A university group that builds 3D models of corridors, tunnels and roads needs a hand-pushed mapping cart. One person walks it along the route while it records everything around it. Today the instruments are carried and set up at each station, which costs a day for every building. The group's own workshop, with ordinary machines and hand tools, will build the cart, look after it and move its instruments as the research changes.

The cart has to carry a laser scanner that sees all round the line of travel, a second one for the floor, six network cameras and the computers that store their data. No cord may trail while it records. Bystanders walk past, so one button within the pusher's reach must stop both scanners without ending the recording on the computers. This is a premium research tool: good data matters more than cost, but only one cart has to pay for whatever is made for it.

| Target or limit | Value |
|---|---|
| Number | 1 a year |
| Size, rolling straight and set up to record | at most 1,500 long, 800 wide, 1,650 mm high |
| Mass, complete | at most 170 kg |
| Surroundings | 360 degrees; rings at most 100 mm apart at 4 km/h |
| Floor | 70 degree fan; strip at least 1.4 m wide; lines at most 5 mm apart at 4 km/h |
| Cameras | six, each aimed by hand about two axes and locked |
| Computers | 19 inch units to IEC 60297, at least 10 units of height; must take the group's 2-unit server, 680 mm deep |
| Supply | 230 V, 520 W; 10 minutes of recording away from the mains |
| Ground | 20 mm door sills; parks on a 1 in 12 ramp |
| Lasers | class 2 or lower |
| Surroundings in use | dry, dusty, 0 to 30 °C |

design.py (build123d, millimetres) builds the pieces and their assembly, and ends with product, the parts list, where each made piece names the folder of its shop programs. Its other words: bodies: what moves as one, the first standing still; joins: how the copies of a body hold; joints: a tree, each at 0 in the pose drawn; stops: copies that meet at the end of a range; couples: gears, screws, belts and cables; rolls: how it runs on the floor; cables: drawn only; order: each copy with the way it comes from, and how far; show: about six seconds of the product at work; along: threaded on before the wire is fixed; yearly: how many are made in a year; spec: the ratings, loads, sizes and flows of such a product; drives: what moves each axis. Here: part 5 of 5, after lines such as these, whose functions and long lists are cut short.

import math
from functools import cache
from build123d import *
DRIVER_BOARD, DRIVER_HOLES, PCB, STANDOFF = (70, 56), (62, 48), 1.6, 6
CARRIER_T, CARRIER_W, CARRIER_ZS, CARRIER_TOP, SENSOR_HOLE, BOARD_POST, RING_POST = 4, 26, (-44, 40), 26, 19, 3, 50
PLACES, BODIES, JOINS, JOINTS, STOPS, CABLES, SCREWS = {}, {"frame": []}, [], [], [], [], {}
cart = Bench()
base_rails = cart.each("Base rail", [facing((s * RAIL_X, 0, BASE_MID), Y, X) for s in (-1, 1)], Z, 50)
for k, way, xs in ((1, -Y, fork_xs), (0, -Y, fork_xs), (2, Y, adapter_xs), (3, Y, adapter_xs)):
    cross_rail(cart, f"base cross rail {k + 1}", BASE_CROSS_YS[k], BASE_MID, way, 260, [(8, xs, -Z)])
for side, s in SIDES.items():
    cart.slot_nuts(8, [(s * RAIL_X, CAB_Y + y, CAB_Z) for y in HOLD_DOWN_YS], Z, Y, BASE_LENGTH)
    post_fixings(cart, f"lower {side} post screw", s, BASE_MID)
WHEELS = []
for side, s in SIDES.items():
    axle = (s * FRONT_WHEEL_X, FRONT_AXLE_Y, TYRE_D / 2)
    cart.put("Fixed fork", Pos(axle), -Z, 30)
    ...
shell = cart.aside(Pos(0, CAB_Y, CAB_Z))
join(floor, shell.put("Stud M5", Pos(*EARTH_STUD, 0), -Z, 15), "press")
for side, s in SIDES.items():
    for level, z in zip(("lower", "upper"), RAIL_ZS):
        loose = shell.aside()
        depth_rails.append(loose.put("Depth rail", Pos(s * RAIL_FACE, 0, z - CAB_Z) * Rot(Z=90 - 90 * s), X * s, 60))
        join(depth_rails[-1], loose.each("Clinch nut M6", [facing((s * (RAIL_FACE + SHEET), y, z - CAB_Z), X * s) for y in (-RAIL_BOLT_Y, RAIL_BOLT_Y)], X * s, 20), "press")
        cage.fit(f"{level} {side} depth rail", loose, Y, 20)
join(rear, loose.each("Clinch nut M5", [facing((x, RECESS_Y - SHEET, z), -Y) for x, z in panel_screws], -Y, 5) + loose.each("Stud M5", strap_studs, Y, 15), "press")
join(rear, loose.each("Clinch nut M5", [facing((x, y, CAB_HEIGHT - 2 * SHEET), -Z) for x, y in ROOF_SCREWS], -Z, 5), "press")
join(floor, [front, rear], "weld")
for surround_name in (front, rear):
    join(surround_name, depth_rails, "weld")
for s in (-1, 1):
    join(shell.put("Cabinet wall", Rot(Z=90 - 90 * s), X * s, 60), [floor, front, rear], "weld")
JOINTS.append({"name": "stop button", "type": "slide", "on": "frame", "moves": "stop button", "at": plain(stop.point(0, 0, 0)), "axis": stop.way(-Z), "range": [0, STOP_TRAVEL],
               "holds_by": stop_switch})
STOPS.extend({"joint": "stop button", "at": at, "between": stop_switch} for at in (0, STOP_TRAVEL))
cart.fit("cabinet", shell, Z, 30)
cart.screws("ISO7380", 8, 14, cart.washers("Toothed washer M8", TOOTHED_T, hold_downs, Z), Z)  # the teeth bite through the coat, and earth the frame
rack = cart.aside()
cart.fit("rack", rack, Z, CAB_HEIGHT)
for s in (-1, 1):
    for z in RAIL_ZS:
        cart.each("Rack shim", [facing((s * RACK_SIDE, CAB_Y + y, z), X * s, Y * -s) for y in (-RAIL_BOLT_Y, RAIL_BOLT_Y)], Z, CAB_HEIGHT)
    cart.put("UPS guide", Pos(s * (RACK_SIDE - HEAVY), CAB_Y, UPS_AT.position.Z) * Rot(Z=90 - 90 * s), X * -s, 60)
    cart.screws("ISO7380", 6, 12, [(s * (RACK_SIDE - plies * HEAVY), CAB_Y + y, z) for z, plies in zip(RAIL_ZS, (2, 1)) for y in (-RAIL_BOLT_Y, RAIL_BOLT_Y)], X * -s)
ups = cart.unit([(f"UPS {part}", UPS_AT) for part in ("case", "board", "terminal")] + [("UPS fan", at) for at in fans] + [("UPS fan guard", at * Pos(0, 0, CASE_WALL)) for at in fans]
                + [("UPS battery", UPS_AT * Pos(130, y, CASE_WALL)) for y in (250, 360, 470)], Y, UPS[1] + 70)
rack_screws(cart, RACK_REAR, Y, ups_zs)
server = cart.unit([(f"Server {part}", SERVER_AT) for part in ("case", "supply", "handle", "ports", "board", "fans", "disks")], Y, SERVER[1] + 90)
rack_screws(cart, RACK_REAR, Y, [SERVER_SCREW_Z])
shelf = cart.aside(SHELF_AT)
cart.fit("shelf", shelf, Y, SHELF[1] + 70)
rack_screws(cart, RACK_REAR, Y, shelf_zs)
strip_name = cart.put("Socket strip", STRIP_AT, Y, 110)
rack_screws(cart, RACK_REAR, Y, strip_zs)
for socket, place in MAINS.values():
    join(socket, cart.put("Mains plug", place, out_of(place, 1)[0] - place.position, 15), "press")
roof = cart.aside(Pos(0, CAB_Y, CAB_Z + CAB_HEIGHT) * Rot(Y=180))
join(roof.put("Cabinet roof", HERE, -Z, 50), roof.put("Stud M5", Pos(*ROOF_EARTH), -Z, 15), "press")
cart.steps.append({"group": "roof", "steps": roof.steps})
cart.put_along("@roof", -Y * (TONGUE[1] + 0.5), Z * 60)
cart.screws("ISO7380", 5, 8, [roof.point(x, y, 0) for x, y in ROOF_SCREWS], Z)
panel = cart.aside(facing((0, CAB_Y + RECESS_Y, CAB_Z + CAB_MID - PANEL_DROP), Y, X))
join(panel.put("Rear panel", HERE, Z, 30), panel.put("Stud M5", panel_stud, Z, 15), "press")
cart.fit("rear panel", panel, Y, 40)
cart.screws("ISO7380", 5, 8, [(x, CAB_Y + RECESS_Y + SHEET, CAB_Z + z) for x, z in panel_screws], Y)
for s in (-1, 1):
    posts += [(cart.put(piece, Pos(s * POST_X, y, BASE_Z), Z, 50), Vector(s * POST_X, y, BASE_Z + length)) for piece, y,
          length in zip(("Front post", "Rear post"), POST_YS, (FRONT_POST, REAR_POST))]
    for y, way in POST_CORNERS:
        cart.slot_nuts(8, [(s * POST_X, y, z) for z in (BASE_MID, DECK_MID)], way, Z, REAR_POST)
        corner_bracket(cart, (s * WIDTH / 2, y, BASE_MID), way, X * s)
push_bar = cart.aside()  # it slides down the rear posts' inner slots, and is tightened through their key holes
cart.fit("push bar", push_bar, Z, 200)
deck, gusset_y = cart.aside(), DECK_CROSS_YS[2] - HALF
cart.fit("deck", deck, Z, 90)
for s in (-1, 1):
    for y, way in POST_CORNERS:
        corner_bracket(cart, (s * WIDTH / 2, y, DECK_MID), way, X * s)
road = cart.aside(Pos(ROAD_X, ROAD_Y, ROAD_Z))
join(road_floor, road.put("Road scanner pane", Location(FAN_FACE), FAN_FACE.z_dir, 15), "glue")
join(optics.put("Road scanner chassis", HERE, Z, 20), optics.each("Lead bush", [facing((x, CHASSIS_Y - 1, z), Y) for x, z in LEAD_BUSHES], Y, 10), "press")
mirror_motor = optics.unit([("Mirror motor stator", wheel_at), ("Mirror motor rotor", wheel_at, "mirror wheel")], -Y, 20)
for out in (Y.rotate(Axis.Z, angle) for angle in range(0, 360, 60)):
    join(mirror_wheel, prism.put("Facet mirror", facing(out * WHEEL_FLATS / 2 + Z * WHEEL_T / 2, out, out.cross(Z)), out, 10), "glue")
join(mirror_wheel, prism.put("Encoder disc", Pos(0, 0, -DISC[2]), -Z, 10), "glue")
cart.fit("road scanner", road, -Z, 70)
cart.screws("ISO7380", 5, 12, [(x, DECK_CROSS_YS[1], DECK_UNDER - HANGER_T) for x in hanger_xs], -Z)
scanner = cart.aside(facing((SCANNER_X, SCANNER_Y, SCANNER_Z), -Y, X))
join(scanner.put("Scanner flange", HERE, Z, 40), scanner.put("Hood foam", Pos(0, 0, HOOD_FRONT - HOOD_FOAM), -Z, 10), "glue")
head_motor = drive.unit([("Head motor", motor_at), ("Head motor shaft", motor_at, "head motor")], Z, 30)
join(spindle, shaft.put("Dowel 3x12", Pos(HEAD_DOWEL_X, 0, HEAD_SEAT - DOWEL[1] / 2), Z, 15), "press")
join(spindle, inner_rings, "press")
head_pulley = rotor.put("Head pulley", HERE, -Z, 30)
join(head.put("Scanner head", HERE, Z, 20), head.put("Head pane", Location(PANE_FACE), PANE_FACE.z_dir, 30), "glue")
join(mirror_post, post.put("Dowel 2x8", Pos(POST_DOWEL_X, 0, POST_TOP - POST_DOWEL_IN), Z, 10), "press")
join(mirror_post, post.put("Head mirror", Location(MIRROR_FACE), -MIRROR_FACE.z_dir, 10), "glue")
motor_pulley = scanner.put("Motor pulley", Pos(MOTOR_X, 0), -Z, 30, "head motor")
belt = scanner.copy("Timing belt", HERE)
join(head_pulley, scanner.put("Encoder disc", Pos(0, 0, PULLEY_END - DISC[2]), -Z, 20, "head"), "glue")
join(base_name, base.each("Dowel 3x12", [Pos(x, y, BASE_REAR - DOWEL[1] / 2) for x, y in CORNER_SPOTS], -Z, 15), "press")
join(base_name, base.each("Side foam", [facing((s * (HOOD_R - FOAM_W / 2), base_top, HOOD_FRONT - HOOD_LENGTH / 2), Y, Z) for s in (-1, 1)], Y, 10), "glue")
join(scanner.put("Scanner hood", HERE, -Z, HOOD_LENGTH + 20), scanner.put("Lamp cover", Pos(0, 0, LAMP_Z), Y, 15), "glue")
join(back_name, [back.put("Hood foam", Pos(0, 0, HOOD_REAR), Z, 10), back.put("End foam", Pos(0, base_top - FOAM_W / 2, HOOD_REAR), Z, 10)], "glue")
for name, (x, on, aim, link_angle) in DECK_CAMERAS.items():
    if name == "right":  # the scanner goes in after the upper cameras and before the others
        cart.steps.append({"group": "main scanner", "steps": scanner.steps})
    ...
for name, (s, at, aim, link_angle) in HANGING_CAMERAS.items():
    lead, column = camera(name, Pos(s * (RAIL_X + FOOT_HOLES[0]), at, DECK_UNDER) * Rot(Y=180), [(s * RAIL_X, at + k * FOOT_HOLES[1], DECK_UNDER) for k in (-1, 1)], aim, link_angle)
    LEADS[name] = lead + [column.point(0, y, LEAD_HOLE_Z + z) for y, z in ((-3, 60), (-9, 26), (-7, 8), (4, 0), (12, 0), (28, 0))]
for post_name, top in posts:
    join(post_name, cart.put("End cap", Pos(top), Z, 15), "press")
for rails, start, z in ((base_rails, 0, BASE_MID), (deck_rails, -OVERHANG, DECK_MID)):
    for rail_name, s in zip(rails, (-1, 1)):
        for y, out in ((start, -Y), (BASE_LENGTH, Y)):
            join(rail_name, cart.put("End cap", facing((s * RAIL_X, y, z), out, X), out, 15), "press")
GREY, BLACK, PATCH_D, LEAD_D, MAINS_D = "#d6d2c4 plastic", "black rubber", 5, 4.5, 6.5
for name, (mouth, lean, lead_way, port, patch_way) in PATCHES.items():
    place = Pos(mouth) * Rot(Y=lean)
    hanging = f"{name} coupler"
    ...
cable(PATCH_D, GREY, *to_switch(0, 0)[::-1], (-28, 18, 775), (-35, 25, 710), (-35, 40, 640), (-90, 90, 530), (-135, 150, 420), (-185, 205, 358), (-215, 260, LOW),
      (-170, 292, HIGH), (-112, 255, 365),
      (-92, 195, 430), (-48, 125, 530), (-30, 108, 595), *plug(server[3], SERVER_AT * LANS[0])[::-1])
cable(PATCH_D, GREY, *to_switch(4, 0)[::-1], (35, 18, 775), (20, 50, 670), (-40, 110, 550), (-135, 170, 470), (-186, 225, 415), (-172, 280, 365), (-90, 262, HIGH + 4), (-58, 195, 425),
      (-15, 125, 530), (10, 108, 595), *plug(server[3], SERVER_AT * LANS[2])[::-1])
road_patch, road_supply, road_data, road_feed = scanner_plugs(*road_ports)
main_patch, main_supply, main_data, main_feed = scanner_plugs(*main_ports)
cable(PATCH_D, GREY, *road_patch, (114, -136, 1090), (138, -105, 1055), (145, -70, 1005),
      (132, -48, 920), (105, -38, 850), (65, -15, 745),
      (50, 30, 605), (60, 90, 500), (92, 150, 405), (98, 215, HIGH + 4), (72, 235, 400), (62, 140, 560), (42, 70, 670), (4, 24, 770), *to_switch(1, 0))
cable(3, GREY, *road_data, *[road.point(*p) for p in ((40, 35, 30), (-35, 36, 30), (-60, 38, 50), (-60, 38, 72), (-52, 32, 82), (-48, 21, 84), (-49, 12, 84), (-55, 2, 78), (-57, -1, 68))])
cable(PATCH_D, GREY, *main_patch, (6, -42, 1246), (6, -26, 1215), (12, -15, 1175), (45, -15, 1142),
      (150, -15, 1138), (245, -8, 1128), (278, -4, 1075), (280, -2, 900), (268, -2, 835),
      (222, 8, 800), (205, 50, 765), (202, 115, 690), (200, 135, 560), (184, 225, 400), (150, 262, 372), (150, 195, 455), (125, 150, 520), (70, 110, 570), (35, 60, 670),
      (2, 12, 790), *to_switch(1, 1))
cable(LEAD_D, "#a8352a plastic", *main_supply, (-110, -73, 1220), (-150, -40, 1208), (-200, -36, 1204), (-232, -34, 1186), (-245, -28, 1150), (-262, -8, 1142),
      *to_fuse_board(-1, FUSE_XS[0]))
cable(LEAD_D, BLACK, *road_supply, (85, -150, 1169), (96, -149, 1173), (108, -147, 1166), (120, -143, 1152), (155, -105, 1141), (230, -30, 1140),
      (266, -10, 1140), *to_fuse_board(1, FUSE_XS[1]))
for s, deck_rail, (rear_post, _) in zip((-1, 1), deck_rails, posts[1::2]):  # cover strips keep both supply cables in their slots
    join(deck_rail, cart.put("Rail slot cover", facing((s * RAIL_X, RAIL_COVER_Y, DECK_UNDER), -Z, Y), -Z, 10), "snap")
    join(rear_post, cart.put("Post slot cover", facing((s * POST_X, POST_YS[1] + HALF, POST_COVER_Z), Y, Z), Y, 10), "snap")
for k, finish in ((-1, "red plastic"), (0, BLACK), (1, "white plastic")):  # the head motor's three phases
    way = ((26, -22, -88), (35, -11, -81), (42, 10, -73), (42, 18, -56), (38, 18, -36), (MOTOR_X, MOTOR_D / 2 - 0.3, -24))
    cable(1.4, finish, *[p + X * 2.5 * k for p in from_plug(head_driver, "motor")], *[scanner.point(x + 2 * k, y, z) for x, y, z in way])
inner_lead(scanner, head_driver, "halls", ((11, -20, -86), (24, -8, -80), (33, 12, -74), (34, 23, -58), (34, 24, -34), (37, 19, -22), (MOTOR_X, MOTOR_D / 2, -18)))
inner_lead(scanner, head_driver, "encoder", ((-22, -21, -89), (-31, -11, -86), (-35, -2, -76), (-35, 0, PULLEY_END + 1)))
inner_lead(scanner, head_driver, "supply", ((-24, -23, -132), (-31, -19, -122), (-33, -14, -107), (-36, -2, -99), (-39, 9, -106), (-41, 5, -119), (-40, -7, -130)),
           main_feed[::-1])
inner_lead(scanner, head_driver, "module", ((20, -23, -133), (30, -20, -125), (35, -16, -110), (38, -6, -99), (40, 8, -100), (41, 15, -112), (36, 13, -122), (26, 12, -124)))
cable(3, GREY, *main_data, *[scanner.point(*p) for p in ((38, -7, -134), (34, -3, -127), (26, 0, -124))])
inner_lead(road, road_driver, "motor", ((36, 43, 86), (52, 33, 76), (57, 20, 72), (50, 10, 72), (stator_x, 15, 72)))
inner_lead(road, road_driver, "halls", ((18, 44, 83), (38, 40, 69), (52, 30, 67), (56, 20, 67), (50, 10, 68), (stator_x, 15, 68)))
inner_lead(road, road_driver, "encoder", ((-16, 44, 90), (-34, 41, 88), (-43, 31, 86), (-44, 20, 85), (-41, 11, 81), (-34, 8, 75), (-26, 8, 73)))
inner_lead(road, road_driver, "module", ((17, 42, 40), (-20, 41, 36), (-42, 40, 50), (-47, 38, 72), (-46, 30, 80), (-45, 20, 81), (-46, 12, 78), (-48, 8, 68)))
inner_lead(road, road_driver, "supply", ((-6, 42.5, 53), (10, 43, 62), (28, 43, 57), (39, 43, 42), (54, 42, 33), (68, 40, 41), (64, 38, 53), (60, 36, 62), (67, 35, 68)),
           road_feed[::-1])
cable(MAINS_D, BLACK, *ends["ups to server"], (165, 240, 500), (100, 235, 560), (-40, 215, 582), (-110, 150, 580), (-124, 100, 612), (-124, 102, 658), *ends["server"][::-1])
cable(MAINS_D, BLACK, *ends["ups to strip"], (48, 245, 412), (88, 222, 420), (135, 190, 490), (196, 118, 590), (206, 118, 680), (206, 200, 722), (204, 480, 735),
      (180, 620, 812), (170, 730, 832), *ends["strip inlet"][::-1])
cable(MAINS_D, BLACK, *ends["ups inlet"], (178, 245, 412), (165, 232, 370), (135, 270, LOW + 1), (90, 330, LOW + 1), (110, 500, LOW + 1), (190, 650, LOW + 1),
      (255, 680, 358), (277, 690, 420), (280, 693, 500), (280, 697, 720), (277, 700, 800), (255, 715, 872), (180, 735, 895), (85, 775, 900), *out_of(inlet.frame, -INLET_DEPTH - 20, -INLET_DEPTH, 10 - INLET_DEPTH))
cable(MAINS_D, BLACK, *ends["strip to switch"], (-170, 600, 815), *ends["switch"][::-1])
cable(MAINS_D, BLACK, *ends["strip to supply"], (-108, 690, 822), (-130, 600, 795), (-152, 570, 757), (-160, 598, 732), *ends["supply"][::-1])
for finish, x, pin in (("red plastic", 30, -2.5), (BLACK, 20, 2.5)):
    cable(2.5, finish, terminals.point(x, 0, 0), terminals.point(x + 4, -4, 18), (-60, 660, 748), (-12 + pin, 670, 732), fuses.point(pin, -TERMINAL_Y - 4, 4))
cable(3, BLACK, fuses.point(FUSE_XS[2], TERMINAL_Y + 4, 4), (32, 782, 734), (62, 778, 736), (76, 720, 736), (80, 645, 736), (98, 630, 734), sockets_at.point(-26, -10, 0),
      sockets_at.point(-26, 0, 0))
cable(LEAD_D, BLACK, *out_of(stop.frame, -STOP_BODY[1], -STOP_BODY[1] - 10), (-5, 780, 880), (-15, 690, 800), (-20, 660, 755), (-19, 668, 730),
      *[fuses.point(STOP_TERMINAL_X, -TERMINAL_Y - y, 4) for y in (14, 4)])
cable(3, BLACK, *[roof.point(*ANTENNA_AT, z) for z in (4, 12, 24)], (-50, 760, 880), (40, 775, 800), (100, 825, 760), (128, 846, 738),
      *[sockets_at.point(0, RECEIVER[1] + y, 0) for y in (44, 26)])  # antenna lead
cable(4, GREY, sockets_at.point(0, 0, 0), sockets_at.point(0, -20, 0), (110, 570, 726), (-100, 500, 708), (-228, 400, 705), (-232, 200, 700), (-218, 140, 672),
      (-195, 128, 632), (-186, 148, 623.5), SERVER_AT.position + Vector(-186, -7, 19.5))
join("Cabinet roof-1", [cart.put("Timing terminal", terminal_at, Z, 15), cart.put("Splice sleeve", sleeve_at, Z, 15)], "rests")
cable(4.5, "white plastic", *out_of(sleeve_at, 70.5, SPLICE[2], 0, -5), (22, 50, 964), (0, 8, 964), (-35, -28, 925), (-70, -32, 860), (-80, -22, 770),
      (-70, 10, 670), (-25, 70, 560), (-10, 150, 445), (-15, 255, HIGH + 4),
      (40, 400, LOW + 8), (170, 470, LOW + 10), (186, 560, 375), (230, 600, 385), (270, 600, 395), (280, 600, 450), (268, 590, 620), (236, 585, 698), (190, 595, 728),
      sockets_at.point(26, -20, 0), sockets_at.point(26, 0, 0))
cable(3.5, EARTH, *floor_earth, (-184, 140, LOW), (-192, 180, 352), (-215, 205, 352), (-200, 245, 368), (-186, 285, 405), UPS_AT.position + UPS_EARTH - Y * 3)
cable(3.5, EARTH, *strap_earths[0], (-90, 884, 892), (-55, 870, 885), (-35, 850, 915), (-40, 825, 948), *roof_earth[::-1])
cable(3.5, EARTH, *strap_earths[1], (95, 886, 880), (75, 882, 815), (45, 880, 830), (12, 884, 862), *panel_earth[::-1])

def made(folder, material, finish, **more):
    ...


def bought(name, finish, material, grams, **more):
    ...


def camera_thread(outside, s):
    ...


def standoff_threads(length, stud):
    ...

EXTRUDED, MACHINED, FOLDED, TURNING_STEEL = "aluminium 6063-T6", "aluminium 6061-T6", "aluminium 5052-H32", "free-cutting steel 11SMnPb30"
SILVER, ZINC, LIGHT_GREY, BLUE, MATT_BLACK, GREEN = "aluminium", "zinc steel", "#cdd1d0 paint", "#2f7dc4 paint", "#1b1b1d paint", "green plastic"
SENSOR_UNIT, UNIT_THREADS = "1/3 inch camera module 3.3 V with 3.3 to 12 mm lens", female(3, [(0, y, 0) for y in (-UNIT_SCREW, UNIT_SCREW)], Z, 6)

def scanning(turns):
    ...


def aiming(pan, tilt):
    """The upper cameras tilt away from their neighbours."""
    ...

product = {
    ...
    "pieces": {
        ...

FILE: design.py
        "Camera hood": made("camera_hood", MACHINED, SILVER, threads=[camera_thread(False, 1)]),
        "Camera dome": made("camera_dome", MACHINED, SILVER, threads=[camera_thread(False, 1)]),
        "Camera carrier": made("carrier", FOLDED, SILVER),
        "LED ring": made("led_ring", "FR4", "black plastic"),
        "Shade link": made("shade_link", "PA12", "black plastic"),
        "Tilt foot": made("tilt_foot", MACHINED, SILVER),
        "Pan yoke": made("pan_yoke", MACHINED, SILVER),
        "Camera bracket": made("camera_bracket", MACHINED, SILVER),
        "Foot plate": made("foot_plate", MACHINED, SILVER),
        "Camera glass": bought("tinted window glass 56 x 2", "#6b5238 glass", "glass", 12),
        "Camera O-ring": {"bought": "ORING 73x1.5"},
        "Hinge sleeve": bought("spacer sleeve 4.3 x 6 x 10", "stainless steel", "stainless steel 303", 1.1),
        "Lens foam": bought("self-adhesive foam ring 18 x 26 x 3", BLACK, "foam", 0.2),
        "Sealing washer M3": {"bought": "NYLON M3"},
        "Sensor board": bought(SENSOR_UNIT, GREEN, "FR4", 10),
        "Lens": bought(SENSOR_UNIT, "black plastic", "ABS", 40),
        "Network board": bought("network camera board, power over Ethernet 48 V 6 W", GREEN, "FR4", 28),
        "Lead coupler": bought("weatherproof RJ45 socket on a lead", "black plastic", "ABS", 20),
        "Lead plug": bought("latching board plug on a lead, 8 poles", "white plastic", "PA6", 0.4),
        "Patch plug": bought("RJ45 plug with boot", GREY, "PC", 3),
        "Blue patch plug": bought("RJ45 plug with blue boot", "#2458b0 plastic", "PC", 3),
        "Mains plug": bought("IEC 60320 plug 230 V 10 A", "black plastic", "PVC", 22),
        "Timing terminal": bought("two-pole screw terminal", "#2448a0 plastic", "PA6", 2),
        "Splice sleeve": bought("heat-shrink sleeve 7 x 48", "#b98a5c plastic", "PVC", 1.4),
        "Cable gland": {"bought": "GLAND M12", "finish": "#b9bbb8 plastic"},
        "Grommet": bought("cable sleeve grommet 10 x 4.5 x 16", BLACK, "rubber", 0.5),
        "Lead bush": bought("cable grommet 13 x 10", BLACK, "rubber", 0.4),
        "Earth lug": bought("ring cable lug M5 for 2.5 mm2", ZINC, "copper", 1.4),
        "Toothed washer M8": bought("toothed lock washer DIN 6798 A8.4", ZINC, "steel", 0.8),
        "Toothed washer M5": bought("toothed lock washer DIN 6798 A5.3", ZINC, "steel", 0.3),
        "Standoff M3x6": bought("hexagon standoff M3 x 6, male and female", "brass", "brass C360", 1.4, threads=standoff_threads(STANDOFF, 5)),
        "Standoff M3x50": bought("hexagon standoff M3 x 50, male and female", "brass", "brass C360", 11, threads=standoff_threads(RING_POST, 8)),
        "Stud M5": {"bought": "STUD M5x12"},
        "Dowel 3x12": {"bought": "ISO2338 3x12"},
        "Dowel 2x8": {"bought": "ISO2338 2x8"},
        "Clinch nut M5": {"bought": "CLINCH M5"},
        "Clinch nut M6": {"bought": "CLINCH M6"},
        "Nut M3": {"bought": "ISO4032 M3", "finish": ZINC},
        "Nut M5": {"bought": "ISO4032 M5", "finish": ZINC},
        "Lock nut M10": {"bought": "ISO7040 M10", "finish": ZINC},
        "Lock nut M12": {"bought": "ISO7040 M12", "finish": ZINC},
        "Gland nut": {"bought": "ISO4035 M12x1.5", "finish": ZINC},
        "Washer M10": {"bought": "ISO7089 M10", "finish": ZINC},
        "Washer M12": {"bought": "ISO7089 M12", "finish": ZINC},
        "Washer M8": {"bought": "ISO7089 M8", "finish": ZINC},
        **{piece: {"bought": f"{standard} M{d}x{length}", "finish": ZINC} for piece, (standard, d, length) in SCREWS.items()},
        "Countersunk screw M4x20": {"bought": "ISO10642 M4x20", "finish": BLUE},  # painted with the road scanner's lid
    },
    "bodies": BODIES,
    "joins": JOINS,  # the screws of head, spindle, pulleys, mirror wheel and castor forks also get medium thread locker, and those through the road scanner's wall sealant; neither is listed
    "joints": JOINTS,
    "stops": STOPS,
    "couples": [{"follows": "head motor", "drive": "scanner head", "between": [motor_pulley, head_pulley], "belt": belt}],
    "drives": [{"joint": "scanner head", "by": head_motor, "rated": 0.04, "peak": 0.065, "speed": 5400, "brake": False},  # 12 mNm through the belt
               {"joint": "mirror wheel", "by": mirror_motor, "rated": 0.025, "peak": 0.03, "speed": 21600, "brake": False}],
    "rolls": {"along": [0, -1, 0], "wheels": WHEELS},
    "cables": CABLES,
    "order": cart.steps,
    "show": [{"move": aiming(15, 24), "seconds": 1},
             {"move": aiming(0, 0), "seconds": 0.8},
             {"move": {"roll": 700, **scanning(3)}, "seconds": 2.5, "steady": True},
             {"move": {"roll": 850, "left swivel": 25, "right swivel": 25, **scanning(4)}, "seconds": 0.8, "steady": True},
             {"move": {"roll": 1050, "left swivel": 0, "right swivel": 0, **scanning(5)}, "seconds": 0.9, "steady": True}],
    "spec": {"grams": 152000, "volts": 230, "watts": 520, "mates": [["Upright-1", "rack 19"]]},
}
